**Kick-off: inter-axle cardan shaft for heavy trucks**

A truck builder needs a short cardan shaft, with a universal joint at each end, to carry drive from the first driven axle to the second. The axles move against each other on rough ground, so the shaft must follow them in angle and in length. We plan for 50,000 a year.

**Fit**
- Both axle flanges are ISO 12667 type T180: four M14 x 1.5 bolts, class 10.9, on a 150 mm circle, with crossed teeth at 70 degrees. The truck supplies the bolts.
- The flanges stay parallel. Their tooth pitch planes are 665 mm apart at rest and 640 to 690 mm in service.
- A fitter must be able to lift the shaft in at 665 mm without moving an axle.
- Straight, it must turn inside a 210 mm circle.
- Mass: 45 kg at most, for two people to lift.

**Duty**
- 6 kNm in low gear, for a small share of its life; shock peaks of 16 kNm.
- 2,500 rpm on the road, at small joint angles.
- 16 degrees at each joint when crawling, at any length in the service range; 25 degrees standing still, for fitting.
- Road shocks of 10 g across the shaft.
- Mud, grit and salt spray. Mechanics grease it with a hand gun, and must reach every greasing point from one side without turning the shaft.

**Cost**
Works cost should stay under 240 euro. Where the two ends can share parts, I expect them to.

**Our works**
We forge and machine driveline steel. We can grind hardened steel, but we cannot turn, mill or broach it, so anything cut to shape has to be cut before it is hardened.

**Design reasoning**

**What the axles ask for**

The flange type fixes both ends. I put each cross 102 mm from its flange's pitch plane, which takes 204 mm out of the length. At 640 mm the crosses are 436 mm apart. At 690 mm with 16 degrees on the joints they are 486 / cos 16° = 506 mm apart. The shaft therefore has to change by 70 mm. I choose 421 mm closed and 90 mm of stroke, so it covers 421 to 511 mm. Closed, it measures 625 mm between pitch planes. To lift it in at 665 mm, the teeth at each end must pass 3 mm of overlap, which leaves 665 − 625 − 6 = 34 mm free.

The peak torque sets the strength. Each joint passes it as a pair of forces on two opposite journals. With the needles' middle 58.4 mm from the axis, 16 kNm gives 16,000 / (2 × 0.0584) = 137 kN on each cup, and 6 kNm gives 51 kN.

**The cross decides the forks**

I take a cross with 57 mm cups spanning 152 mm, and 42 mm journals on 47 loose needles of 3 x 23.8 mm. The static rating is 44 × (1 − 3/45) × 47 × 23.8 × 3 = 138 kN, or about 136 kN once the needles' rounded ends are taken off. That only equals the peak load, and at 16 degrees the load rises by 4%. A 36 mm journal would have room for 40 needles and drop to about 116 kN, so it is out.

A wider cross would lower the load. Within the 210 mm circle, an ear 42 mm in half width could have its face at √(105² − 42²) = 96 mm from the axis, where mine is at 83. But such an ear would stand 6 mm outside the flange's rim, and all four yokes would gain mass that I can hardly spare. At the 83 mm I drew, the needles have no margin.

The cups are pressed into the ears and held by circlips. Bolted caps would need at least two screws each, so 16 screws and 16 tapped holes a shaft, which the cost aim doesn't allow. The circlips are graded by thickness, and that sets the end play to 0.1 mm. An acetal washer takes the end thrust. At 10 g, half of a 41 kg shaft presses with 2 kN on about 1,050 mm² of journal end, or 2 MPa.

Both joints share one flange yoke, one cross and one bearing. That makes 400,000 cups a year, enough for cold extrusion. Cross and cups are 16MnCr5, carburised and ground.

**Holding the flange flat**

The flange yoke's teeth carry the torque. At 75 mm radius, 16 kNm is 53 kN on each of four pads, and the 10 degree flanks turn that into 9 kN of parting force a pad. The harder load is tipping: each ear is pushed sideways 102 mm from the flange, and the two are pushed opposite ways. A 30 mm deep web between the ears takes much of this in torsion and spares the bolts. Its sides lean 11 degrees and its lower edges are rounded to 20 mm, to clear the other fork's cups at full angle. The yoke is drop forged along its axis in 42CrMo4, quenched and tempered to 32 HRC, which can still be cut. Then the pads are faced, drilled and broached.

**A spline that can be broached**

For the length change I use an involute spline of 80 mm, module 2.5. At the neck behind its teeth the stem is 68.3 mm with a 20 mm grease bore, and the peak shears it at 257 MPa. The steel yields at about 850 MPa in tension, so near 490 MPa in shear. A 60 mm spline with the same teeth would have a 48.75 mm root and reach 700 MPa even when solid.

The stem is one forging with its fork. The female half could be one forging too, but broaching it right through would open an 80 mm hole in the throat, where the ears are only about 90 mm apart and the bow has to tie them together. So I turn the sleeve from thick tube, broach it from end to end, and weld it to a fork with a closed floor. The V weld fills the whole 7.5 mm wall, and the peak shears it at 160 MPa; the wire yields near 400 MPa in shear. The sleeve's 95 mm neck, cut to 80 mm inside, sees 191 MPa. The sleeve's teeth start 49 mm beyond the weld's middle, because they can't be corrected after welding.

The axles must slide the spline under torque. At 6 kNm the flanks press on each other with 6,000 / (0.0375 × cos 25°) = 177 kN. I coat the stem's flanks with 0.13 mm of nylon; at an assumed friction of 0.08, sliding takes about 14 kN. At least 92 mm of teeth stay engaged, so the 16 kNm peak presses the flanks with 42 MPa.

Two equal joint angles cancel their speed ripple only if both inner forks lie in one plane. One tooth is left off the stem and one space is left uncut in the sleeve, so the halves go together only that way.

**Keeping mud out and grease in**

A seal at the sleeve's mouth would have to wipe 29 teeth. I press a guard tube onto the yoke shaft instead, and its seal slides on the sleeve's smooth 95 mm neck. The neck then acts as a piston that moves 0.64 litres over the full stroke, so a breather is needed. It sits sunk in the weld yoke's throat, away from direct spray. A small ridge on the neck meets the seal at full stroke, and keeps the halves together in handling.

Grease enters each cross by an elbow nipple and the spline by a straight one on the guard. Both elbows point 45 degrees from the straight nipple, so all three face one side. Needles, circlips, nipples, breather and balance weights are bought.

**Order of assembly**

1. Weld sleeve to yoke in a jig that sets the phase, with preheat; temper the seam, then fit the breather.
2. Weld the nipple boss into the guard, bore the guard's seat, fit its seal, press it onto the yoke shaft and fit the nipple.
3. Grease the spline and push the halves together.
4. Screw a nipple into each cross and tilt it into a flange yoke, then press in shields and loaded cups and fit the circlips.
5. Tilt each head into its inner fork and close it likewise.
6. Grease, straighten, balance in two planes, mask the teeth and paint.

**Check against the brief**

- Flanges: met but for the relief at each hole, 19 mm where the standard has 17, which the truck builder must be asked to allow; 179.6 mm across, 15 mm holes on the 150 mm circle.
- Length: met, with 15 mm to spare at the short end and 5 mm at 690 mm and 16 degrees. Fitting: met, with 34 mm free.
- Angle: met about each axis of the cross, with 30 degrees or more each way for the 25 asked; directions between the axes are to be tested.
- Swing: met, at about 187 mm of 210.
- Mass: open until the metal needed for 16 kNm is added, as the limit is 45 kg and the estimate already about 41 kg. That is above the 38 kg I had set as my own figure; the deep webs cost some of it.
- 6 kNm: met against yielding, at 96 MPa in the stem. Fatigue in weld and ears must be worked out from the truck's hours in low gear, still to be asked for. Needle life is to be tested, since 51 kN is close to their estimated dynamic rating of 59 kN.
- 16 kNm: met in stem, sleeve and weld, but missed in three places. The needles have no static margin, and I estimate that the fillet at the flange yoke's ear and one edge of the cup seats yield slightly. Before release the cross must be widened and both spots given metal until all three carry the peak, and the mass, swing and joint angles worked out again. None of this is in the model yet: it still has the 152 mm cross and lacks the added metal at both spots. The inner forks, the nylon and the journals' roots, at 137,000 × 20.4 / 7,270 = 384 MPa before their notch, need their own sums too. The most loaded bolt comes to an estimated 96 kN, against a proof load of 104 kN. An estimate can't settle that: the preload's scatter must be reckoned in, and the web deepened if the bolt falls short.
- 10 g: met at the thrust washers, with 2 MPa on acetal that bears about 60.
- 2,500 rpm: to be tested; each shaft is balanced to G16.
- Greasing from one side: all three nipples face it; the room for the gun's coupler beside the forks' ears is to be tested.
- Mud and salt: to be tested. The breather is not tight under water, so deep fording would let water in. If the truck fords, which I have yet to ask, the breather needs a valve.
- Cost: not costed; that must be done against the 240 euro before release. Shared ends, circlips and a sleeve cut from tube serve it.

Apart from the tooth tips and the mouths of the ear bores, most of the yokes' cut edges are drawn sharp, and the shop has to break them.

design.py (build123d, millimetres) builds the pieces and their assembly, and ends with product, the parts list, where each made piece names the folder of its shop programs. Its other words: bodies: what moves as one, the first standing still; joins: how the copies of a body hold; joints: a tree, each at 0 in the pose drawn; after: joints that move first; holds_by: the pair that keeps a setting, or hand, or load; flexible: thin and springy; stops: copies that meet at the end of a range; order: each copy with the way it comes from, and how far; show: about six seconds of the product at work; stands: false if it is held, hung or bolted down; mounted: what a wall, door or bench holds; comes_out: pulls right out; part_of: the larger machine; in_place: wound, tied or threaded where it sits; yearly: how many are made in a year; spec: the ratings, loads, sizes and flows of such a product; tolerances: datums, sizes and fits that matter, by piece.

FILE: design.py
"""Short inter-axle cardan shaft of a heavy truck: two universal joints and a guarded slip spline."""
from functools import cache
from math import acos, asin, atan, cos, degrees, hypot, pi, radians, sin, tan

from build123d import *


# Each yoke, and what is fixed to it, has its origin at the centre of its cross, its ears on X and its body toward +Z.
CLOSED, OFFSET = 625, 102  # between the flanges' pitch planes; from such a plane to its cross
CENTRES = CLOSED - 2 * OFFSET
STROKE = 90
DRAWN_OUT, NEAR_BEND, FAR_BEND = 12, 33, 10

# Cross and bearings; places are measured along a journal
CUP_D, SPAN, CUP_DISH_D, CUP_DISH = 57, 152, 38, 0.4
CUP_BACK = SPAN / 2
CUP_TIGHT, CUP_FLOOR, CUP_MOUTH, CUP_LAND = 0.05, 72, 46.4, 53  # the ear holds the cup from its land on
JOURNAL_D, JOURNAL_END, JOURNAL_EDGE = 42, 70.5, 0.5
SHOULDER_D, SHOULDER, ROOT_R = 50, 38, 3
NEEDLE_D, NEEDLE_L, NEEDLES, NEEDLE_AT = 3, 23.8, 47, 46.5  # DIN 5402 needles
RACE_D = JOURNAL_D + 2 * NEEDLE_D + 0.05
WASHER_T, WASHER_HOLE, SLOT_W, SLOT_DEPTH = 1.45, 12, 4, 0.5
GATE_FLAT = RACE_D / 2 - 1  # a flat on the washer's rim keeps the gate's vestige off the cup
HUB_D, HUB_H, GREASE_D, RESERVOIR_D, RESERVOIR = 56, 30, 10, 14, 25  # the grease ways let a deburring tool reach their crossing
SHIELD_D, SHIELD_H, SHIELD_T = 56, 7.3, 0.6
SHIELD_HOLE, SHIELD_BOSS_D, SHIELD_BOSS_H = JOURNAL_D - 0.09, 45.8, 4.3  # its boss bridges the root's radius, and grips the journal beyond it
CASE_D, CASE_H, CASE_T, CASE_HOLE = 56, 5, 0.6, JOURNAL_D + 1  # the seal's steel case
CASE_AT, CUP_NOSE_D, CUP_LIP = CUP_MOUTH - CASE_T, CASE_D - 2 * CASE_T + 0.09, 2.2
CLIP_T, CLIP_GROOVE_D, CLIP_GROOVE_W = 2, 60, 2.15  # DIN 472, 57 x 2
CLIP_B, CLIP_EYE_D, CLIP_EYE_R, CLIP_EYE_ANGLE, CLIP_HOLE = 5.1, 6.4, 26.4, 30, 2.5
CLIP_BACK = CUP_BACK + CLIP_T  # it bears on the outer wall of its groove
NIPPLE_D, NIPPLE_THREAD, NIPPLE_CORE, NIPPLE_TAPPED = 6, 5.5, 5, 7.5  # DIN 71412, M6
EAR_OUT, EAR_R, BORE_CHAMFER = 83, 42, 1
EAR_KNEE, EAR_RELIEF, EAR_BLEND = (50, -2), (67, -25), 16  # x, z on an ear's inner face: it backs the needles, and opens at the tip so that the cross can be tilted in

# Flange yoke; its face is ISO 12667 T180, for four M14 bolts
FLANGE_D, BOLT_CIRCLE, BOLT_D, CROSSING = 179.6, 150, 15, 70
RELIEF_D = 19  # through the teeth at each hole; the standard's 17 would leave slivers of them
PITCH, TOOTH_H, FLANK, TEETH = 6.8, 3.4, 10, 9
ADDENDUM = 1.5  # less than half the depth, so that mating teeth seat on their flanks
TIP = OFFSET + ADDENDUM
TOOTH_CHAMFER, TOOTH_ROOT_R = 0.5, 0.4  # the standard's: the tips clear the root radii of the axle's flange
GAP_ROOT, GAP_TOP = (PITCH / 4 + (ADDENDUM - depth) * tan(radians(FLANK)) for depth in (TOOTH_H, TOOTH_CHAMFER))
GAP_SIDE = [(GAP_ROOT, -TOOTH_H), (GAP_TOP, -TOOTH_CHAMFER), (GAP_TOP + 2 * TOOTH_CHAMFER, TOOTH_CHAMFER)]  # half width and height over the tips, of the gap between two teeth
PAD_ANGLES = (90 - CROSSING / 2, 90 + CROSSING / 2)
BOLTS = [(s * BOLT_CIRCLE / 2 * cos(radians(a)), s * BOLT_CIRCLE / 2 * sin(radians(a))) for s in (1, -1) for a in PAD_ANGLES]
BACK, PARTING, RECESS, RECESS_D, SPOT_D, SPOT = 87, 94, 99, 110, 36, 1.2
PAD_HALF, PAD_GAP, PAD_TOP = 30, 14, 105
EAR_DRAFT, EAR_EDGE_R, EAR_CREST = 4, 7, (87.3, 20)
EAR_SECTION = ((40, -EAR_R - 1), (83.6, -EAR_R - 1), EAR_CREST, (76.5, PARTING), (40, PARTING))  # x, z as forged
INNER_DRAFT, CROWN_AT = 3.5, 160  # the inner face is crowned about this x, which leaves room for the bolts
WEB_HALF, WEB_DRAFT, THROAT, THROAT_R = 38.5, 11, 50, 40  # the deep web ties the ears together in torsion, and so spares the bolts
WEB_EDGE_R = 20  # clears the inner fork's cups and shields at the greatest angle
CHANNEL = [  # x, half width at the mouth and at the floor, z of the floor, corner radius
    (0, 28.5, 24.5, 80, 7), (15, 28.5, 24.5, 79.5, 7), (30, 28.5, 24, 77, 7), (43, 28.5, 23.5, 72.5, 7), (53, 28.5, 23, 67, 8),
    (60, 33, 23, 62, 11), (68, 44, 25, 54.5, 17), (78, 58, 31, 43, 25), (90, 75, 40, 28, 32)]

# Inner forks: half width and depth of the bow, depth and draft of the throat, half height at the root, diameter of the hub
SHAFT_FORK = dict(half=78, back=107, throat=62, slope=17, high=47, hub=104)
WELD_FORK = dict(half=78, back=114, throat=68, slope=23, high=46, hub=106)  # the throat is deepest at its rims
FORK_GAP, FORK_THROAT_R, FORK_WAIST, FORK_DRAFT, FORK_BOSS_R, FORK_WIDEST = 45, 38, 39, 4, 37, 8

# Weld yoke and splined sleeve
WELD, BEAD_D = 116, 110
ROOT_GAP, BEVEL = 2, 30  # a V through the whole wall, backed by the spigot
BAND_D, BAND_END, NECK_D, NECK_START = 103, 165, 95, 172
SOCKET_D, SPIGOT_END, HOLLOW_D, HOLLOW_FLOOR = 88, 129, 82, 107  # the stem runs into the hollow of the hub
COUNTERBORE_END = BAND_END  # the sleeve's spline starts beyond the band, clear of the weld's pull
VENT_D, VENT_PITCH, VENT_THREAD = 10, 1, 8
VENT_AT, VENT_SEAT_D, VENT_SEAT = 26, 22, 92  # sunk in the throat, out of the spray, and off the axis, out of the grease's way
WEIGHT_L, WEIGHT_W, WEIGHT_T, WEIGHT_AT = 25, 40, 3, 135

# Yoke shaft and guard
GUARD_D, GUARD_BORE, GUARD_START, GUARD_END = 104, 99, 94, 232
MOUTH_D, MOUTH_L, LIP_D = 107, 17, 100
SEAT_D, SEAT_TIGHT, SEAT_END, RUNOUT_END, SPLINE_START, STEM_END = 99.5, 0.09, 121, 149, 159, 311
STEM_BORE, BORE_TIP, FEED_D = 20, 104, 5  # grease way from the nipple to the stem's tip
SLEEVE_END = CENTRES - SEAT_END
MODULE, SPLINES, PRESSURE_ANGLE, KEY_W = 2.5, 30, 25, 8  # involute spline with the hob's flank angle; one tooth is left out to key the phase
NYLON, PLAY = 0.13, 0.06  # the coat on the stem's flanks, and the backlash that is left over it
BACKLASH = round(PLAY + 2 * NYLON / cos(radians(PRESSURE_ANGLE)), 2)
PITCH_D = MODULE * SPLINES
SLEEVE_MINOR_D, SLEEVE_MAJOR_D, SLEEVE_GAP = PITCH_D - MODULE, PITCH_D + 2 * MODULE, pi * MODULE / 2
STEM_D, STEM_ROOT_D = SLEEVE_MAJOR_D - 0.08, PITCH_D - 2.5 * MODULE  # the ground tips centre the stem in the sleeve
SEAL_D, SEAL_W, SEAL_AT, SEAL_SQUEEZE = 103, 8, GUARD_END - 11, 0.3
HEEL_D, CATCH_D, CATCH_AT = 96.4, 97.4, CENTRES + STROKE - SEAL_AT  # at full stroke a ridge on the sleeve meets the seal's heel
NIPPLE_AT, BOSS_D, BOSS_H, BOSS_EDGE = 112, 14, 4, 1
BOSS_SPIGOT_D, BOSS_SPIGOT, BOSS_HOLE = 10, 2, 10.2

UP = (Align.CENTER, Align.CENTER, Align.MIN)
DOWN = (Align.CENTER, Align.CENTER, Align.MAX)


def turned(*corners):
    """A body of revolution about Z, from its corners (radius, z), or (radius, z, fillet)."""
    with BuildPart() as body:
        with BuildSketch(Plane.XZ) as section:
            Polygon(*[c[:2] for c in corners], align=None)
            for r, z, radius in (c for c in corners if len(c) == 3):
                fillet(section.vertices().sort_by_distance((r, z))[0], radius)
        revolve(axis=Axis.Z)
    return body.part


def bored(forging):
    """Faces both ears and gives each its cup seat, chamfer and circlip groove."""
    r, groove, inner = CUP_D / 2, CLIP_GROOVE_D / 2, CLIP_BACK - CLIP_GROOVE_W
    half = [(r, inner), (groove, inner), (groove, CLIP_BACK), (r, CLIP_BACK), (r, EAR_OUT - BORE_CHAMFER), (r + BORE_CHAMFER + 1, EAR_OUT + 1), (0, EAR_OUT + 1)]
    with BuildPart() as yoke:
        add(forging)
        Box(2 * EAR_OUT, CLOSED, CLOSED, mode=Mode.INTERSECT)
        add(turned(*[(x, -z) for x, z in half[::-1]], *half), rotation=(0, 90, 0), mode=Mode.SUBTRACT)
    return yoke.part


def ear_outline(inset=0):
    """A flange yoke's ear seen along its bore: round at the tip, widening to the flange."""
    r, a = EAR_R - inset, radians(EAR_DRAFT)
    x, y, foot = r * cos(a), -r * sin(a), r / cos(a) + PARTING * tan(a)
    with BuildSketch() as outline:
        with BuildLine():
            ThreePointArc((-x, y), (0, -r), (x, y))
            Polyline((x, y), (foot, PARTING), (-foot, PARTING), (-x, y))
        make_face()
    return outline.sketch


def channel():
    """The saddle-shaped hollow across the flange face, which flares along the pads at both ends."""
    with BuildPart() as hollow:
        for x, mouth, wide, floor, radius in [(-x, *row) for x, *row in CHANNEL[:0:-1]] + CHANNEL:
            with BuildSketch(Plane.YZ.offset(x)) as section:
                Polygon((-wide, floor), (wide, floor), (mouth, PAD_TOP + 2), (-mouth, PAD_TOP + 2), align=None)
                fillet(section.vertices().group_by(Axis.Y)[0], radius)
        loft()
    return hollow.part


@cache
def flange_forging():
    rim = FLANGE_D / 2
    with BuildPart() as ear:
        with BuildSketch(Plane.YZ):
            add(ear_outline())
        extrude(amount=rim)
        with BuildSketch(Plane.XZ):
            Polygon(*EAR_SECTION, align=None)
        extrude(amount=rim, both=True, mode=Mode.INTERSECT)
        sides = [e for e in ear.edges() if e.center().Z < PARTING - 1 and hypot(e.center().Y, min(e.center().Z, 0)) > EAR_R / 2]
        fillet([e for e in sides if e.center().X > 70], EAR_EDGE_R)
        (x, z), (tip_x, tip_z), lean = EAR_KNEE, EAR_RELIEF, tan(radians(INNER_DRAFT))
        inner = [(tip_x + (60 + tip_z) * lean, -60), (tip_x, tip_z, EAR_BLEND), (x, z, EAR_BLEND), (x - (TIP - z) * lean, TIP)]
        with Locations((CROWN_AT, 0)):
            add(turned((0, -60), *[(CROWN_AT - x, *rest) for x, *rest in inner], (0, TIP)), mode=Mode.INTERSECT)
        fillet(ear.edges(Select.NEW).filter_by_position(Axis.Z, -rim, PARTING - 1), 4)
    with BuildPart() as pads:
        add(turned((RECESS_D / 2 - 1.5, RECESS - 1), (rim - 0.8, RECESS - 1), (rim - 2.5, PAD_TOP), (RECESS_D / 2 + 1, PAD_TOP)))
        with BuildSketch(Plane.XY.offset(PAD_TOP)):
            for angle in PAD_ANGLES:
                Rectangle(2 * FLANGE_D, 2 * PAD_HALF, rotation=angle)
            Rectangle(PAD_GAP, FLANGE_D, mode=Mode.SUBTRACT)
            Rectangle(FLANGE_D, 50, mode=Mode.SUBTRACT)
        extrude(amount=-8, taper=-12, mode=Mode.INTERSECT)
    with BuildPart() as yoke:
        with BuildSketch(Plane.YZ):  # the web that arches over the channel
            narrow = WEB_HALF - (PARTING - 20) * tan(radians(WEB_DRAFT))
            Polygon((-narrow, 20), (narrow, 20), (WEB_HALF, PARTING), (-WEB_HALF, PARTING), align=None)
        extrude(amount=rim, both=True)
        with BuildSketch(Plane.XZ) as throat:
            Polygon((-72, 10), (72, 10), (58, THROAT), (-58, THROAT), align=None)
            fillet(throat.vertices().group_by(Axis.Y)[-1], THROAT_R)
        extrude(amount=rim, both=True, mode=Mode.SUBTRACT)
        fillet([e for e in yoke.edges() if abs(e.center().Y) > 20 and 21 < e.center().Z < THROAT + 1 and abs(e.center().X) < 70], WEB_EDGE_R)
        Box(144, FLANGE_D, 2 * PARTING, mode=Mode.INTERSECT)
        add([ear.part, Rot(0, 0, 180) * ear.part])
        fillet(yoke.edges(Select.NEW).filter_by_position(Axis.Z, 0, PARTING - 1), 5)
        with Locations((0, 0, BACK)):  # the flange
            Box(220, 220, RECESS - BACK, align=UP)
        fillet(yoke.edges(Select.NEW), 4.5)
        add(turned((0, -50), (100, -50), (100, 70), (rim - 0.8, 84), (rim, PARTING), (rim - 0.5, RECESS), (0, RECESS)), mode=Mode.INTERSECT)
        add(pads.part)
        fillet([e for e in yoke.edges(Select.NEW) if abs(hypot(e.center().X, e.center().Y) - RECESS_D / 2) < 3], 2)
        add(channel(), mode=Mode.SUBTRACT)
        fillet([e for e in yoke.edges().filter_by(GeomType.CIRCLE) if abs(e.center().Z - BACK) < 0.01 and e.radius > rim - 2], 3)
    return yoke.part


def make_flange_yoke():
    with BuildSketch() as gap:
        Polygon(*GAP_SIDE, *[(-y, z) for y, z in GAP_SIDE[::-1]], align=None)
        fillet(gap.vertices().group_by(Axis.Y)[0], TOOTH_ROOT_R)
    with BuildPart() as yoke:
        add(bored(flange_forging()))
        split(bisect_by=Plane.XY.offset(TIP), keep=Keep.BOTTOM)
        for angle in PAD_ANGLES:  # a tooth runs through each hole's centre
            with BuildSketch(Plane.YZ.rotated((0, 0, angle))):
                with Locations((0, TIP)), GridLocations(PITCH, 0, TEETH + 1, 1):
                    add(gap.sketch)
            extrude(amount=FLANGE_D, both=True, mode=Mode.SUBTRACT)
        with Locations(*BOLTS):
            Cylinder(BOLT_D / 2, TIP, align=UP, mode=Mode.SUBTRACT)
            Cylinder(SPOT_D / 2, BACK + SPOT, align=UP, mode=Mode.SUBTRACT)
            with Locations((0, 0, TIP - TOOTH_H - 0.3)):
                Cylinder(RELIEF_D / 2, 2 * TOOTH_H, align=UP, mode=Mode.SUBTRACT)
    return yoke.part


@cache
def fork(half, back, throat, slope, high, hub):
    """An inner fork as forged, parted on XZ: a drafted bow with round ears, a boss on each ear, and the hub."""
    levels = [(y, abs(y) * tan(radians(FORK_DRAFT))) for y in (-60, 0, 60)]
    with BuildPart() as body:
        for y, draft in levels:
            with BuildSketch(Plane.XZ.offset(y)), Locations((0, -FORK_WIDEST)):
                Ellipse(half - draft, back + FORK_WIDEST - draft)
        loft(ruled=True)
        with BuildSketch(Plane.YZ):
            with BuildLine():
                tip = CenterArc((0, 0), EAR_R, -90, 100)
                Spline(tip @ 1, (FORK_WAIST, 30), (high - 2, back - 37), (high, back + 5), tangents=(tip % 1, (0, 1)))
                Line((high, back + 5), (0, back + 5))
                mirror(about=Plane.YZ)
            make_face()
        extrude(amount=half + 5, both=True, mode=Mode.INTERSECT)
        fillet([e for e in body.edges() if abs(e.center().Y) > FORK_WAIST - 6 and e.center().Z > 1], 4)
        add(turned((0, back - 66), (hub / 2, back - 66, 20), (hub / 2, back + 30), (0, back + 30)), rotation=(0, 0, 90))
        fillet(body.edges(Select.NEW), 10)
        with BuildPart(mode=Mode.SUBTRACT):
            for y, draft in levels:
                with BuildSketch(Plane.XZ.offset(y)) as gap:
                    floor = throat + abs(y) * tan(radians(slope))
                    side = [(x + draft, z) for x, z in ((EAR_RELIEF[0], -60), EAR_RELIEF, EAR_KNEE, (FORK_GAP + draft, floor))]
                    Polygon(*side, *[(-x, z) for x, z in side[::-1]], align=None)
                    fillet(gap.vertices().group_by(Axis.Y)[-1], FORK_THROAT_R + 2 * draft)
                    fillet(gap.vertices().filter_by_position(Axis.Y, -EAR_R, 1), EAR_BLEND)
            loft(ruled=True)
        fillet(body.edges(Select.NEW), 3)
        with BuildPart(mode=Mode.PRIVATE) as boss:
            for x, flow, flare in ((65, 6, 1.5), (72, 2.5, 3), (78, 0.8, 2.5), (EAR_OUT + 5, 0, 0)):  # it flares into the ear, and flows out toward the root
                with BuildSketch(Plane.YZ.offset(x)), Locations((0, flow)):
                    Ellipse(FORK_BOSS_R + flare, FORK_BOSS_R + flare + flow + 0.1)
            loft()
            with BuildSketch():  # drafted stock on the ear's face
                Polygon((0, -50), (EAR_OUT + 0.3, -50), (EAR_OUT + 3.8, 0), (EAR_OUT + 0.3, 50), (0, 50), align=None)
            extrude(amount=60, both=True, mode=Mode.INTERSECT)
            Box(2 * EAR_RELIEF[0] + 8, CLOSED, CLOSED, align=DOWN, mode=Mode.SUBTRACT)  # it keeps out of the tip's relief
        add([boss.part, Rot(0, 0, 180) * boss.part])
    return body.part


def drafted_end(end):
    """All that lies short of z = end, and the stock that draft leaves beyond it."""
    with BuildPart() as wedge:
        with BuildSketch(Plane.YZ):
            Polygon((-60, -60), (60, -60), (60, end + 0.5), (0, end + 4), (-60, end + 0.5), align=None)
        extrude(amount=100, both=True)
    return wedge.part


def weld_forging():
    return fork(**WELD_FORK) & drafted_end(SPIGOT_END)


def bevel(d, side):
    """Where the weld's V reaches diameter d, on the yoke's side (-1) or the sleeve's (1)."""
    return d / 2, WELD + side * (ROOT_GAP / 2 + (d - SOCKET_D) / 2 * tan(radians(BEVEL)))


SPIGOT_R = SOCKET_D / 2 - 0.03
SPIGOT_OUTLINE = [(SPIGOT_R - 0.8, SPIGOT_END), (SPIGOT_R, SPIGOT_END - 0.8), bevel(2 * SPIGOT_R, -1), bevel(BEAD_D, -1)]
HOLLOW_OUTLINE = [(HOLLOW_D / 2, SPIGOT_END), (HOLLOW_D / 2, HOLLOW_FLOOR, 2), (0, HOLLOW_FLOOR)]


def make_weld_yoke():
    with BuildPart() as yoke:
        add(bored(weld_forging()))
        add(turned(*HOLLOW_OUTLINE[::-1], *SPIGOT_OUTLINE, (BEAD_D / 2, CENTRES), (0, CENTRES)), mode=Mode.SUBTRACT)
        with Locations((0, VENT_AT)):
            Cylinder(VENT_SEAT_D / 2, VENT_SEAT, align=UP, mode=Mode.SUBTRACT)
            Cylinder(VENT_D / 2, SPIGOT_END, align=UP, mode=Mode.SUBTRACT)
    return yoke.part


def make_ring_weld():
    toes = bevel(WELD_FORK["hub"], -1), bevel(BAND_D, 1)
    with BuildPart() as weld:
        with BuildSketch(Plane.XZ):
            with BuildLine():
                Polyline(toes[0], bevel(2 * SPIGOT_R, -1), bevel(2 * SPIGOT_R, 1), toes[1])
                ThreePointArc(toes[1], (BEAD_D / 2, WELD), toes[0])
            make_face()
        revolve(axis=Axis.Z)
    return weld.part


def make_vent_plug():
    """A screwed breather: air and surplus grease pass by the bore and four ports under the cap."""
    with BuildPart() as plug:
        Cylinder(VENT_D / 2, VENT_THREAD, align=DOWN)
        with BuildSketch():
            RegularPolygon(7, 6, major_radius=False)
        extrude(amount=3.5)
        add(turned((0, 0), (5, 0), (5, 7), (6.5, 7), (6.5, 8.5, 1), (0, 8.5)))
        with Locations((0, 0, 7)):
            Cylinder(2.5, VENT_THREAD + 7, align=DOWN, mode=Mode.SUBTRACT)
        with Locations((0, 0, 5.3)):
            for turn in (0, 90):
                Cylinder(1.5, 16, rotation=(90, turn, 0), mode=Mode.SUBTRACT)
    return plug.part


def make_balance_weight():  # size and place are as the balancing machine finds them
    r, angle = GUARD_D / 2, degrees(2 * WEIGHT_W / GUARD_D)
    with BuildPart() as weight:
        with BuildSketch(Plane.XZ.rotated((0, 0, 90 - angle / 2))), Locations((r, 0)):
            Rectangle(WEIGHT_T, WEIGHT_L, align=Align.MIN)
        revolve(axis=Axis.Z, revolution_arc=angle)
    return weight.part


def spline_flank(minor, major, thick):
    """Points (radius, angle from the tooth's middle) up an involute flank, for a tooth that thick on the pitch circle."""
    base = PITCH_D / 2 * cos(radians(PRESSURE_ANGLE))
    involute = lambda r: tan(acos(base / r)) - acos(base / r)
    return [(r, degrees(thick / PITCH_D + involute(PITCH_D / 2) - involute(r))) for r in (minor / 2, (minor + major) / 4, major / 2)]


def spline_section(minor, major, thick):
    flank = spline_flank(minor, major, thick)
    at = lambda r, angle: Vector(r, 0).rotate(Axis.Z, angle)
    with BuildSketch() as section:
        with BuildLine():
            for mid in (360 / SPLINES * (k + 0.5) for k in range(SPLINES)):
                up, down = [at(r, mid - a) for r, a in flank], [at(r, mid + a) for r, a in flank[::-1]]
                ThreePointArc(*up)
                RadiusArc(up[-1], down[0], -major / 2)
                ThreePointArc(*down)
                RadiusArc(down[-1], at(minor / 2, mid + 360 / SPLINES - flank[0][1]), -minor / 2)
        make_face()
    return section.sketch


CATCH = [(NECK_D / 2, CATCH_AT - 1.4), (CATCH_D / 2, CATCH_AT + 0.6), (CATCH_D / 2, CATCH_AT + 1.5), (NECK_D / 2 - 1, SLEEVE_END)]  # 15 degrees on, 30 off
SLEEVE_OUTLINE = [bevel(SOCKET_D + 1, 1), bevel(BAND_D, 1), (BAND_D / 2, BAND_END), (NECK_D / 2, NECK_START), *CATCH]
SLEEVE_BORE = [(SLEEVE_MAJOR_D / 2 + 0.5, SLEEVE_END), (SLEEVE_MINOR_D / 2, SLEEVE_END - 3), (SLEEVE_MINOR_D / 2, COUNTERBORE_END + 3),
               (HOLLOW_D / 2, COUNTERBORE_END), (HOLLOW_D / 2, SPIGOT_END), (SOCKET_D / 2, SPIGOT_END), (SOCKET_D / 2, SLEEVE_OUTLINE[0][1])]


def make_splined_sleeve():
    with BuildPart() as sleeve:
        add(turned(*SLEEVE_OUTLINE, *SLEEVE_BORE))
        with BuildSketch(Plane.XY.offset(WELD)):
            add(spline_section(SLEEVE_MINOR_D - 1, SLEEVE_MAJOR_D, SLEEVE_GAP))
            with Locations((0, 0.4 - SLEEVE_MINOR_D / 2)):  # one space stays uncut
                Rectangle(KEY_W, KEY_W, align=(Align.CENTER, Align.MAX), mode=Mode.SUBTRACT)
        extrude(amount=SLEEVE_END - WELD, mode=Mode.SUBTRACT)
    return sleeve.part


SEAT_R, RUNOUT_R = (SEAT_D + SEAT_TIGHT) / 2, STEM_ROOT_D / 2 - 0.2
STEM_OUTLINE = [(SEAT_R, GUARD_START), (SEAT_R, SEAT_END - 2), (SEAT_R - 0.8, SEAT_END), (RUNOUT_R, SEAT_END, 6), (RUNOUT_R, RUNOUT_END),
                (STEM_D / 2, SPLINE_START), (STEM_D / 2, STEM_END - 5), (RUNOUT_R - 0.5, STEM_END)]

@cache
def shaft_forging():
    with BuildPart() as forging:
        add(fork(**SHAFT_FORK))
        add(drafted_end(SEAT_END + 1), mode=Mode.INTERSECT)
        with Locations((0, 0, SEAT_END)):
            Cylinder(STEM_D / 2 + 1.5, STEM_END, rotation=(0, 0, 90), align=UP)
        fillet(forging.edges(Select.NEW), 4)
        add(drafted_end(STEM_END), mode=Mode.INTERSECT)
    return forging.part


def make_yoke_shaft():
    with BuildPart() as stem:
        with BuildSketch(Plane.XY.offset(SEAT_END + 10)):
            Circle(STEM_D)
            add(spline_section(STEM_ROOT_D, STEM_D + 1, SLEEVE_GAP - BACKLASH), mode=Mode.SUBTRACT)
        gaps = extrude(amount=STEM_END, mode=Mode.PRIVATE)
        add(turned((0, GUARD_START), *STEM_OUTLINE, (0, STEM_END)))
        add(gaps, mode=Mode.SUBTRACT)
        with Locations((0, STEM_ROOT_D / 2, RUNOUT_END)):  # the tooth that is left out
            Box(KEY_W, KEY_W, STEM_END, align=(Align.CENTER, Align.MIN, Align.MIN), mode=Mode.SUBTRACT)
    with BuildPart() as shaft:
        add(bored(shaft_forging()))
        split(bisect_by=Plane.XY.offset(GUARD_START), keep=Keep.BOTTOM)
        add(stem.part)
        with Locations(Location((0, 0, NIPPLE_AT), (-90, 0, 0))):
            Cylinder(FEED_D / 2, GUARD_D, align=UP, mode=Mode.SUBTRACT)
        add(turned((0, BORE_TIP), (STEM_BORE / 2, BORE_TIP + STEM_BORE / 2 / tan(radians(70))), (STEM_BORE / 2, STEM_END), (0, STEM_END)), mode=Mode.SUBTRACT)
    return shaft.part


GUARD_OUTLINE = [(GUARD_D / 2, GUARD_START), (GUARD_D / 2, GUARD_END - MOUTH_L - 4), (MOUTH_D / 2, GUARD_END - MOUTH_L), (MOUTH_D / 2, GUARD_END - 1), (MOUTH_D / 2 - 1, GUARD_END)]


def make_guard_sleeve():
    with BuildPart() as guard:
        add(turned(*GUARD_OUTLINE, (LIP_D / 2, GUARD_END), (LIP_D / 2, SEAL_AT + SEAL_W), (SEAL_D / 2, SEAL_AT + SEAL_W), (SEAL_D / 2, SEAL_AT),
                   (GUARD_BORE / 2, SEAL_AT), (GUARD_BORE / 2, SEAT_END + 1), (SEAT_D / 2, SEAT_END + 1), (SEAT_D / 2, GUARD_START)))
        with Locations(Location((0, 0, NIPPLE_AT), (-90, 0, 0))):
            Cylinder(BOSS_HOLE / 2, GUARD_D, align=UP, mode=Mode.SUBTRACT)
    return guard.part


def make_sleeve_seal():
    """Drawn free. A thin lip leans toward the mouth and wipes the neck; the heel behind it stands clear, and is the catch."""
    lip, heel, back, out = NECK_D / 2 - SEAL_SQUEEZE, HEEL_D / 2, LIP_D / 2 - 0.3, SEAL_D / 2 + 0.2
    return turned((heel, 0.2), (out, 0.2, 0.5), (out, SEAL_W - 0.2, 0.5), (back + 0.8, SEAL_W - 0.2), (back + 0.5, 5.5), (back - 0.1, 5.5),
                  (lip + 0.8, SEAL_W + 1.5), (lip, SEAL_W + 1.5), (lip, SEAL_W + 0.8), (back - 0.7, 4), (heel, 2))


def make_nipple_boss():
    return turned((NIPPLE_D / 2, -BOSS_SPIGOT), (BOSS_SPIGOT_D / 2, -BOSS_SPIGOT), (BOSS_SPIGOT_D / 2, 0), (BOSS_D / 2, 0),
                  (BOSS_D / 2, BOSS_H - BOSS_EDGE), (BOSS_D / 2 - BOSS_EDGE, BOSS_H), (NIPPLE_D / 2, BOSS_H))


@cache
def cross_forging():
    root, journal = SHOULDER_D / 2, JOURNAL_D / 2 + 1.5
    half = [(root + 2, 20), (root, SHOULDER - 4), (root, SHOULDER + 1.5, 1.5), (journal, SHOULDER + 6, 3), (journal, SPAN / 2), (0, SPAN / 2)]
    arms = turned(*[(r, -z, *f) for r, z, *f in half[::-1]], *half)
    with BuildPart() as cross:
        add(turned((0, -HUB_H + 2), (HUB_D / 2 - 5, -HUB_H + 2, 8), (HUB_D / 2 + 12, 0), (HUB_D / 2 - 6, HUB_H, 8), (0, HUB_H)))
        add(arms, rotation=(0, 90, 0))
        add(arms, rotation=(90, 0, 0))
        add(turned((0, -40), (JOURNAL_END - 0.5, -40), (JOURNAL_END + 3.8, 0), (JOURNAL_END - 0.5, 40), (0, 40)), rotation=(0, 0, 45), mode=Mode.INTERSECT)  # drafts the ends
    return cross.part


JOURNAL_OUTLINE = [(JOURNAL_D / 2 - JOURNAL_EDGE, JOURNAL_END), (JOURNAL_D / 2, JOURNAL_END - JOURNAL_EDGE), (JOURNAL_D / 2, SHOULDER, ROOT_R), (SHOULDER_D / 2 + 1, SHOULDER)]
JOURNALS = [Rot(0, 0, angle) * Rot(0, 90, 0) for angle in (0, 180, 90, 270)]


def make_cross():
    point = RESERVOIR_D / 2 / tan(radians(70))
    with BuildPart() as cross:
        add(cross_forging())
        with Locations(*JOURNALS):
            add(turned(*JOURNAL_OUTLINE, (SHOULDER_D / 2 + 1, SPAN), (0, SPAN), (0, JOURNAL_END)), mode=Mode.SUBTRACT)
            add(turned((0, JOURNAL_END - RESERVOIR - point), (RESERVOIR_D / 2, JOURNAL_END - RESERVOIR), (RESERVOIR_D / 2, SPAN), (0, SPAN)), mode=Mode.SUBTRACT)
            with Locations((0, 0, JOURNAL_END)):  # a slot across the end leads the grease out to the needles
                Box(SLOT_W, JOURNAL_D, SLOT_DEPTH, align=DOWN, mode=Mode.SUBTRACT)
        with Locations(*JOURNALS[::2]):  # grease ways
            Cylinder(GREASE_D / 2, SPAN, mode=Mode.SUBTRACT)
        Cylinder(NIPPLE_CORE / 2, HUB_H, align=UP, mode=Mode.SUBTRACT)
        with Locations((0, 0, HUB_H)):
            Cylinder(NIPPLE_D / 2, NIPPLE_TAPPED, align=DOWN, mode=Mode.SUBTRACT)
    return cross.part


CUP_R = (CUP_D + CUP_TIGHT) / 2
CUP_OUTLINE = [(CUP_NOSE_D / 2 - 1, CUP_MOUTH), (CUP_NOSE_D / 2, CUP_MOUTH + 1.2), (CUP_NOSE_D / 2, CASE_AT + CASE_H + 0.4), (CUP_R - 0.4, CUP_LAND - 1.4),
               (CUP_R, CUP_LAND), (CUP_R, CUP_BACK - 0.5), (CUP_R - 0.5, CUP_BACK)]


def make_bearing_cup():
    return turned(*CUP_OUTLINE, (CUP_DISH_D / 2, CUP_BACK), (CUP_DISH_D / 2 - 1, CUP_BACK - CUP_DISH), (0, CUP_BACK - CUP_DISH),
                  (0, CUP_FLOOR), (RACE_D / 2, CUP_FLOOR, 0.5), (RACE_D / 2, CUP_MOUTH + 0.3), (RACE_D / 2 + 0.3, CUP_MOUTH))


def make_needle_set():  # a full ring of loose needles; a film of grease makes them one piece
    middle = (JOURNAL_D + RACE_D) / 4
    with BuildPart() as needles:
        with BuildSketch(Plane.XY.offset(NEEDLE_AT)):
            Circle(middle + 0.3)
            Circle(middle - 0.5, mode=Mode.SUBTRACT)
            with PolarLocations(middle, NEEDLES):
                Circle(NEEDLE_D / 2)
        extrude(amount=NEEDLE_L)
    return needles.part


def make_thrust_washer():
    r = RACE_D / 2 - 0.2
    with BuildPart() as washer:
        add(turned((WASHER_HOLE / 2, 0), (r, 0), (r, WASHER_T - 0.5), (r - 0.5, WASHER_T), (WASHER_HOLE / 2, WASHER_T)))
        split(bisect_by=Plane.YZ.offset(GATE_FLAT), keep=Keep.BOTTOM)
    return washer.part


def make_seal_case():
    """Pressed over the cup's nose until it meets the mouth; its flange is the needles' inner stop."""
    r, t = CASE_D / 2, CASE_T
    return turned((CASE_HOLE / 2, 0), (r, 0, 3 * t), (r, CASE_H), (r - t, CASE_H), (r - t, t, 2 * t), (CASE_HOLE / 2, t))


def make_cup_seal():
    """Bonded under its case and drawn free; one lip runs on the journal, one on the shield."""
    lip, rim, floor = JOURNAL_D / 2 - 0.3, CASE_D / 2 - 3 * CASE_T, SHOULDER + SHIELD_T - 0.3 - CASE_AT
    return turned((CASE_HOLE / 2, 0), (rim, 0), (rim - 0.4, floor), (rim - 1.2, floor), (rim - 1.8, -1.3), (lip + 2.2, -1.3), (lip + 0.7, -CUP_LIP - 0.7), (lip, -CUP_LIP - 0.7), (lip, -CUP_LIP))


def make_dust_shield():
    r, hole, boss, top, t = SHIELD_D / 2, SHIELD_HOLE / 2, SHIELD_BOSS_D / 2, SHIELD_BOSS_H, SHIELD_T
    return turned((hole, top - t), (boss - t, top - t, 2 * t), (boss - t, 0, 3 * t), (r, 0, 3 * t), (r, SHIELD_H),
                  (r - t, SHIELD_H), (r - t, t, 2 * t), (boss, t, 2 * t), (boss, top, 3 * t), (hole, top))


def make_circlip():
    """As sprung into its groove, with its gap toward +X."""
    r = CLIP_GROOVE_D / 2
    with BuildPart() as clip:
        with BuildSketch():
            Circle(r)
            with Locations((0.8, 0)):
                Circle(r - CLIP_B + 0.8, mode=Mode.SUBTRACT)
            Polygon((0, 0), *[(2 * r, s * 2 * r * tan(radians(CLIP_EYE_ANGLE - 3))) for s in (-1, 1)], align=None, mode=Mode.SUBTRACT)
            with PolarLocations(CLIP_EYE_R, 2, -CLIP_EYE_ANGLE, 4 * CLIP_EYE_ANGLE):
                Circle(CLIP_EYE_D / 2)
                Circle(CLIP_HOLE / 2, mode=Mode.SUBTRACT)
        extrude(amount=CLIP_T)
    return clip.part


def make_nipple(angled=False):  # its thread is a taper that locks and seals, drawn parallel
    """Straight (form A), or with its head toward +X (form C)."""
    head = turned((0, 0), (3, 0), (2.45, 1.4), (2.45, 2.8), (3.25, 3.8), (3.25, 4.9), (1.6, 7.5), (0.9, 7.5), (0, 7.2))
    with BuildPart() as nipple:
        Cylinder(NIPPLE_D / 2, NIPPLE_THREAD, align=DOWN)
        with BuildSketch():
            RegularPolygon(4.5 if angled else 3.5, 6, major_radius=False, rotation=30)
        extrude(amount=12.5 if angled else 3)
        with Locations(Location((4.5, 0, 8), (0, 90, 0)) if angled else (0, 0, 3)):
            add(head)
        with Locations((0, 0, 2)):
            Cylinder(1.25, NIPPLE_THREAD + 2, align=DOWN, mode=Mode.SUBTRACT)
    return nipple.part


YOKES = ["Weld yoke-1", "Flange yoke-1", "Yoke shaft-1", "Flange yoke-2"]
NEAR, FAR = (0, 0, EAR_OUT), (0, CENTRES + DRAWN_OUT, EAR_OUT)
AT_WELD, AT_SHAFT = Pos(NEAR) * Rot(-90, 0, 0), Pos(FAR) * Rot(90, 0, 0)
AT_FLANGES = [Pos(NEAR) * Rot(0, 0, NEAR_BEND) * Rot(90, 0, 90), Pos(FAR) * Rot(0, 0, FAR_BEND) * Rot(-90, 0, 90)]
AT_YOKES = [AT_WELD, AT_FLANGES[0], AT_SHAFT, AT_FLANGES[1]]
AT_EARS = [yoke * ear for yoke in AT_YOKES for ear in JOURNALS[:2]]
AT_VENT = AT_WELD * Location((0, VENT_AT, VENT_SEAT), (180, 0, 0))
AT_WEIGHTS = [AT_WELD * Pos(0, (BAND_D - GUARD_D) / 2, WEIGHT_AT), AT_SHAFT * Location((0, 0, WEIGHT_AT), (0, 0, 180))]
AT_BOSS = AT_SHAFT * Location((0, GUARD_D / 2, NIPPLE_AT), (-90, 0, 0))

if __name__ == "__main__":
    flange, cross, cup, needles, washer = make_flange_yoke(), make_cross(), make_bearing_cup(), make_needle_set(), make_thrust_washer()
    case, seal, shield, clip, elbow = make_seal_case(), make_cup_seal(), make_dust_shield(), make_circlip(), make_nipple(angled=True)
    weight = make_balance_weight()
    assembly = Compound(children=[
        AT_WELD * make_weld_yoke(),  # Weld yoke-1
        AT_WELD * make_splined_sleeve(),  # Splined sleeve-1
        AT_WELD * make_ring_weld(),  # Ring weld-1
        AT_VENT * make_vent_plug(),  # Vent plug-1
        AT_SHAFT * make_yoke_shaft(),  # Yoke shaft-1
        AT_SHAFT * make_guard_sleeve(),  # Guard sleeve-1
        AT_SHAFT * Pos(0, 0, SEAL_AT) * make_sleeve_seal(),  # Sleeve seal-1
        AT_BOSS * make_nipple_boss(),  # Nipple boss-1
        AT_BOSS * Pos(0, 0, BOSS_H) * make_nipple(),  # Spline nipple-1
        *[at * weight for at in AT_WEIGHTS],  # Balance weight
        *[at * flange for at in AT_FLANGES],  # Flange yoke
        *[at * cross for at in (AT_WELD, AT_SHAFT)],  # Cross
        *[at * Location((0, 0, HUB_H), (0, 0, turn)) * elbow for at, turn in ((AT_WELD, 225), (AT_SHAFT, 135))],  # Cross nipple
        *[at * Pos(0, 0, SHOULDER) * shield for at in AT_EARS],  # Dust shield
        *[at * cup for at in AT_EARS],  # Bearing cup
        *[at * Pos(0, 0, CUP_FLOOR - WASHER_T) * washer for at in AT_EARS],  # Thrust washer
        *[at * needles for at in AT_EARS],  # Needle set
        *[at * Pos(0, 0, CASE_AT) * case for at in AT_EARS],  # Seal case
        *[at * Pos(0, 0, CASE_AT) * seal for at in AT_EARS],  # Cup seal
        *[at * Pos(0, 0, CUP_BACK) * clip for at in AT_EARS],  # Circlip
    ])

OLIVE = "#5d5b45 paint"  # the shaft is painted as a whole, after balancing
ALLOY = "alloy steel 42CrMo4"  # at 32 HRC: the forgings are quenched and tempered before they are cut, the tube is bought so
CASE, SHEET, NBR = "case-hardening steel 16MnCr5", "steel DC01", "rubber NBR"
MADE = {"Weld yoke": (ALLOY, OLIVE), "Splined sleeve": (ALLOY, OLIVE), "Yoke shaft": (ALLOY, OLIVE), "Flange yoke": (ALLOY, OLIVE),
        "Cross": (CASE, OLIVE), "Bearing cup": (CASE, OLIVE), "Guard sleeve": ("structural steel S355", OLIVE), "Nipple boss": ("cold-heading steel C10C", OLIVE),
        "Seal case": (SHEET, OLIVE), "Dust shield": (SHEET, OLIVE), "Thrust washer": ("acetal (POM)", "white plastic"),
        "Cup seal": (NBR, "black rubber"), "Sleeve seal": (NBR, "black rubber")}
NIPPLE = {"material": "zinc steel", "finish": OLIVE, "threads": [{"male": True, "d": NIPPLE_D, "pitch": 1, "from": [0, 0, -NIPPLE_THREAD], "to": [0, 0, 0]}]}

YAW, NEAR_TILT, FAR_TILT = 33.2, 40, 30.8  # where yoke meets yoke
WORKING_ANGLE, PEAK_TORQUE, PURGE_BAR = 16, 16000, 3  # it runs at up to 6000 Nm; the peak is a shock
SEAT_FIT, SHEET_FIT = [-0.015, 0.04], [-0.09, 0.03]  # the bands of the guard's seat, and of a sheet piece's bore that is pressed on


def way(at, *direction):
    """A direction of the frame at, in the product's frame."""
    return [round(v, 4) for v in (at * Pos(*direction)).position - at.position]


def in_ears(yoke, *pieces):
    return [f"{piece}-{2 * yoke + k}" for piece in pieces for k in (1, 2)]


def tilted_in(what, at):
    """One journal goes deep into its ear, and the other swings in past the tip of the second ear."""
    slant = radians(31)
    return {"put": [what], "turn": {"at": list((at * Pos(57, 0, 40)).position), "axis": way(at, 0, -1, 0), "angle": 25.5},
            "path": [way(at, -45 * cos(slant), 0, -45 * sin(slant)), way(at, 0, 0, -150)]}


def bearings_into(yoke):
    steps = []
    for n in (2 * yoke + 1, 2 * yoke + 2):
        ear = AT_EARS[n - 1]
        out, into_cup = way(ear, 0, 0, 1), way(ear, 0, 0, -1)
        loading = [{"put": [what], "from": into_cup, "travel": 35} for what in (f"Thrust washer-{n}", f"Needle set-{n}", f"@seal {n}")]
        seal = {"group": f"seal {n}", "steps": [{"put": [f"Seal case-{n}"]}, {"put": [f"Cup seal-{n}"], "from": into_cup, "travel": 5}]}
        past_flange = {"path": [way(ear, 0, 0, 37.5), way(ear, -60, 0, 20)]}
        steps += [{"put": [f"Dust shield-{n}"], "from": out, "travel": 47},
                  {"group": f"bearing {n}", "steps": [seal, {"put": [f"Bearing cup-{n}"]}, *loading]},
                  {"put": [f"@bearing {n}"], **(past_flange if n == 1 else {"from": out, "travel": 40})},
                  {"put": [f"Circlip-{n}"], "from": out, "travel": 15}]
    return steps


def joint_head(n, at):
    """A flange yoke with its cross, built aside."""
    return {"group": f"head {n}", "steps": [
        {"put": [f"Flange yoke-{n}"]},
        {"group": f"cross {n}", "steps": [{"put": [f"Cross-{n}"]}, {"put": [f"Cross nipple-{n}"], "from": way(at, 0, 0, 1), "travel": 10}]},
        tilted_in(f"@cross {n}", AT_FLANGES[n - 1]), *bearings_into(2 * n - 1)]}


def running(turn, slip):
    """The joints at that angle of a turn, seen from the driving flange: the shaft runs at its working angle, the flanges parallel."""
    yaw = degrees(atan(tan(radians(WORKING_ANGLE)) * cos(radians(turn))))
    tilt = degrees(asin(sin(radians(WORKING_ANGLE)) * sin(radians(turn))))
    return {"near yaw": NEAR_BEND - yaw, "near tilt": -tilt, "slip": slip, "far tilt": tilt, "far yaw": yaw - FAR_BEND}


def flow(of, bar, inlet, outlet, bore):
    return {"of": of, "bar": bar, "in": list(inlet.position), "out": list(outlet.position), "bore": bore}


BEARING = ("Bearing cup", "Thrust washer", "Needle set", "Seal case", "Cup seal", "Circlip")
product = {
    "name": "Inter-axle cardan shaft", "yearly": 50000,
    "pieces": {
        **{name: {"folder": name.lower().replace(" ", "_"), "material": material, "finish": finish} for name, (material, finish) in MADE.items()},
        "Needle set": {"bought": f"{NEEDLES} needle rollers DIN 5402, {NEEDLE_D} x {NEEDLE_L}", "material": "bearing steel 100Cr6", "finish": "bright steel", "grams": 62},
        "Circlip": {"bought": "bore circlip DIN 472 57 x 2, groove 60 x 2.15, graded by thickness to set the end play", "material": "spring steel", "finish": OLIVE, "grams": 9, "flexible": True},
        "Spline nipple": {"bought": "grease nipple M6, DIN 71412 A, straight", "grams": 3, **NIPPLE},
        "Cross nipple": {"bought": "grease nipple M6, DIN 71412 C, 90 degrees", "grams": 7, **NIPPLE},
        "Vent plug": {"bought": "breather plug M10x1, with open ports under a splash cap", "material": "stainless steel 303", "finish": OLIVE, "grams": 10,
                      "threads": [{"male": True, "d": VENT_D, "pitch": VENT_PITCH, "from": [0, 0, -VENT_THREAD], "to": [0, 0, 0]}]},
        "Ring weld": {"bought": "MAG welding wire ISO 16834 G 69 Mn3Ni1CrMo, 1.2 mm, as laid", "material": "structural steel S355", "finish": OLIVE, "grams": 195},
        "Balance weight": {"bought": "weld-on balance weight for propeller shafts, 40 x 25 x 3", "material": "mild steel S235", "finish": OLIVE, "grams": 24},
    },
    "tolerances": {  # each press fit stays tight at both ends of its bands
        "Yoke shaft": {"features": [{"at": [SEAT_R, 0, NIPPLE_AT], "size": SEAT_FIT}]},
        "Bearing cup": {"features": [{"at": [CUP_R, 0, CUP_FLOOR], "size": "js6"}]},
        "Seal case": {"features": [{"at": [CASE_D / 2 - CASE_T, 0, CASE_H - 1], "size": SHEET_FIT}]},
        "Dust shield": {"features": [{"at": [SHIELD_HOLE / 2, 0, SHIELD_BOSS_H - SHIELD_T / 2], "size": SHEET_FIT}]}},
    "part_of": "heavy truck's driveline", "stands": False, "mounted": ["Flange yoke-1", "Flange yoke-2"],
    "bodies": {
        "near flange": ["Flange yoke-1", *in_ears(1, *BEARING)],
        "near cross": ["Cross-1", "Cross nipple-1", *in_ears(0, "Dust shield"), *in_ears(1, "Dust shield")],
        "slip yoke": ["Weld yoke-1", "Splined sleeve-1", "Ring weld-1", "Vent plug-1", "Balance weight-1", *in_ears(0, *BEARING)],
        "yoke shaft": ["Yoke shaft-1", "Guard sleeve-1", "Sleeve seal-1", "Nipple boss-1", "Spline nipple-1", "Balance weight-2", *in_ears(2, *BEARING)],
        "far cross": ["Cross-2", "Cross nipple-2", *in_ears(2, "Dust shield"), *in_ears(3, "Dust shield")],
        "far flange": ["Flange yoke-2", *in_ears(3, *BEARING)]},
    "joins": [
        # MAG welded in a jig that puts the sleeve's teeth in phase with the ears; preheated, and tempered afterwards
        ["Splined sleeve-1", "Weld yoke-1", "weld"], ["Ring weld-1", "Weld yoke-1", "weld"], ["Ring weld-1", "Splined sleeve-1", "weld"],
        ["Nipple boss-1", "Guard sleeve-1", "weld"],
        # projection welded; the finished shaft can't be heated, so on the sleeve's alloy steel a second pulse tempers the spots to under 380 HV
        ["Balance weight-1", "Splined sleeve-1", "weld"], ["Balance weight-2", "Guard sleeve-1", "weld"],
        ["Guard sleeve-1", "Yoke shaft-1", "press"], ["Sleeve seal-1", "Guard sleeve-1", "press"],
        *[[f"Bearing cup-{n + 1}", YOKES[n // 2], "press"] for n in range(8)],
        *[[f"Seal case-{n + 1}", f"Bearing cup-{n + 1}", "press"] for n in range(8)],
        *[[f"Cup seal-{n + 1}", f"Seal case-{n + 1}", "overmould"] for n in range(8)],
        *[[f"Dust shield-{n + 1}", f"Cross-{n // 4 + 1}", "press"] for n in range(8)]],
    "joints": [
        {"name": "near yaw", "type": "hinge", "on": "near flange", "moves": "near cross", "at": NEAR, "axis": [0, 0, 1], "range": [NEAR_BEND - YAW, NEAR_BEND + YAW], "holds_by": "load"},
        {"name": "near tilt", "type": "hinge", "on": "near cross", "moves": "slip yoke", "at": NEAR, "axis": [1, 0, 0], "range": [-NEAR_TILT, NEAR_TILT], "after": {"near yaw": NEAR_BEND}, "holds_by": "load"},
        # the catch at full stroke holds the weight of either half; a hard pull parts them for service
        {"name": "slip", "type": "slide", "on": "slip yoke", "moves": "yoke shaft", "at": [0, SLEEVE_END, EAR_OUT], "axis": [0, 1, 0], "range": [-DRAWN_OUT, STROKE - DRAWN_OUT], "comes_out": True, "holds_by": "load"},
        {"name": "far tilt", "type": "hinge", "on": "yoke shaft", "moves": "far cross", "at": FAR, "axis": [1, 0, 0], "range": [-FAR_TILT, FAR_TILT], "after": {"far yaw": -FAR_BEND}, "holds_by": "load"},
        {"name": "far yaw", "type": "hinge", "on": "far cross", "moves": "far flange", "at": FAR, "axis": [0, 0, 1], "range": [-YAW - FAR_BEND, YAW - FAR_BEND], "holds_by": "load"}],
    "stops": [
        {"joint": "slip", "at": -DRAWN_OUT, "between": ["Splined sleeve-1", "Yoke shaft-1"]},
        {"joint": "slip", "at": STROKE - DRAWN_OUT, "between": ["Splined sleeve-1", "Sleeve seal-1"]},
        *[{"joint": joint, "at": middle + s * reach, "between": pair} for s in (-1, 1) for joint, middle, reach, pair in (
            ("near yaw", NEAR_BEND, YAW, YOKES[:2]), ("near tilt", 0, NEAR_TILT, YOKES[:2]), ("far tilt", 0, FAR_TILT, YOKES[2:]), ("far yaw", -FAR_BEND, YAW, YOKES[2:]))]],

    "order": [
        {"put": ["Splined sleeve-1"]},
        {"put": ["Weld yoke-1"], "from": [0, -1, 0], "travel": 20},
        {"put": ["Ring weld-1"], "in_place": "poured"},  # laid molten into the V, in three passes
        {"put": ["Vent plug-1"], "from": [0, -1, 0], "travel": 150},
        {"group": "yoke shaft", "steps": [
            {"group": "guard", "steps": [
                {"put": ["Guard sleeve-1"]},
                {"put": ["Nipple boss-1"], "from": [0, 0, 1], "travel": 10},
                {"put": ["Sleeve seal-1"], "from": [0, -1, 0], "travel": 20}]},
            {"put": ["Yoke shaft-1"]},
            {"put": ["@guard"], "from": [0, -1, 0], "travel": 225},  # with the boss over the grease hole
            {"put": ["Spline nipple-1"], "from": [0, 0, 1], "travel": 10}]},
        {"put": ["@yoke shaft"], "from": [0, 1, 0], "travel": 215},  # greased; it enters only with the ears of both forks in line
        joint_head(1, AT_WELD), tilted_in("@head 1", AT_WELD * Rot(0, 0, 180)), *bearings_into(0),
        joint_head(2, AT_SHAFT), tilted_in("@head 2", AT_SHAFT), *bearings_into(2),
        # the shaft is straightened to 0.25 of run-out, then spun by its flanges and balanced in two planes to G16
        *[{"put": [f"Balance weight-{n}"], "from": [0, 0, -1], "travel": 10} for n in (1, 2)]],
    "show": [{"move": running(0, -DRAWN_OUT), "seconds": 1},
             *[{"move": running(turn, STROKE * sin(radians(turn / 2)) ** 2 - DRAWN_OUT), "seconds": 0.4, "steady": True} for turn in range(30, 361, 30)]],
    "spec": {"grams": 38000, "mates": [[f"Flange yoke-{n}", f"PCD {BOLT_CIRCLE}"] for n in (1, 2)],
             "loads": [{"joint": "slip", "newton_metres": PEAK_TORQUE}],  # a torque from flange to flange, about the slide's axis
             "flows": [*[flow("grease", PURGE_BAR, AT_YOKES[k] * Pos(0, 0, HUB_H), AT_EARS[2 * k + 2] * Pos(0, 0, JOURNAL_END), 2) for k in (0, 2)],  # and on past the lips
                       flow("grease", PURGE_BAR, AT_BOSS, AT_SHAFT * Pos(0, 0, STEM_END + 1), 2),
                       flow("air", 0.2, AT_VENT, AT_SHAFT * Pos(0, 0, STEM_END + 1), 2.5)]},
}
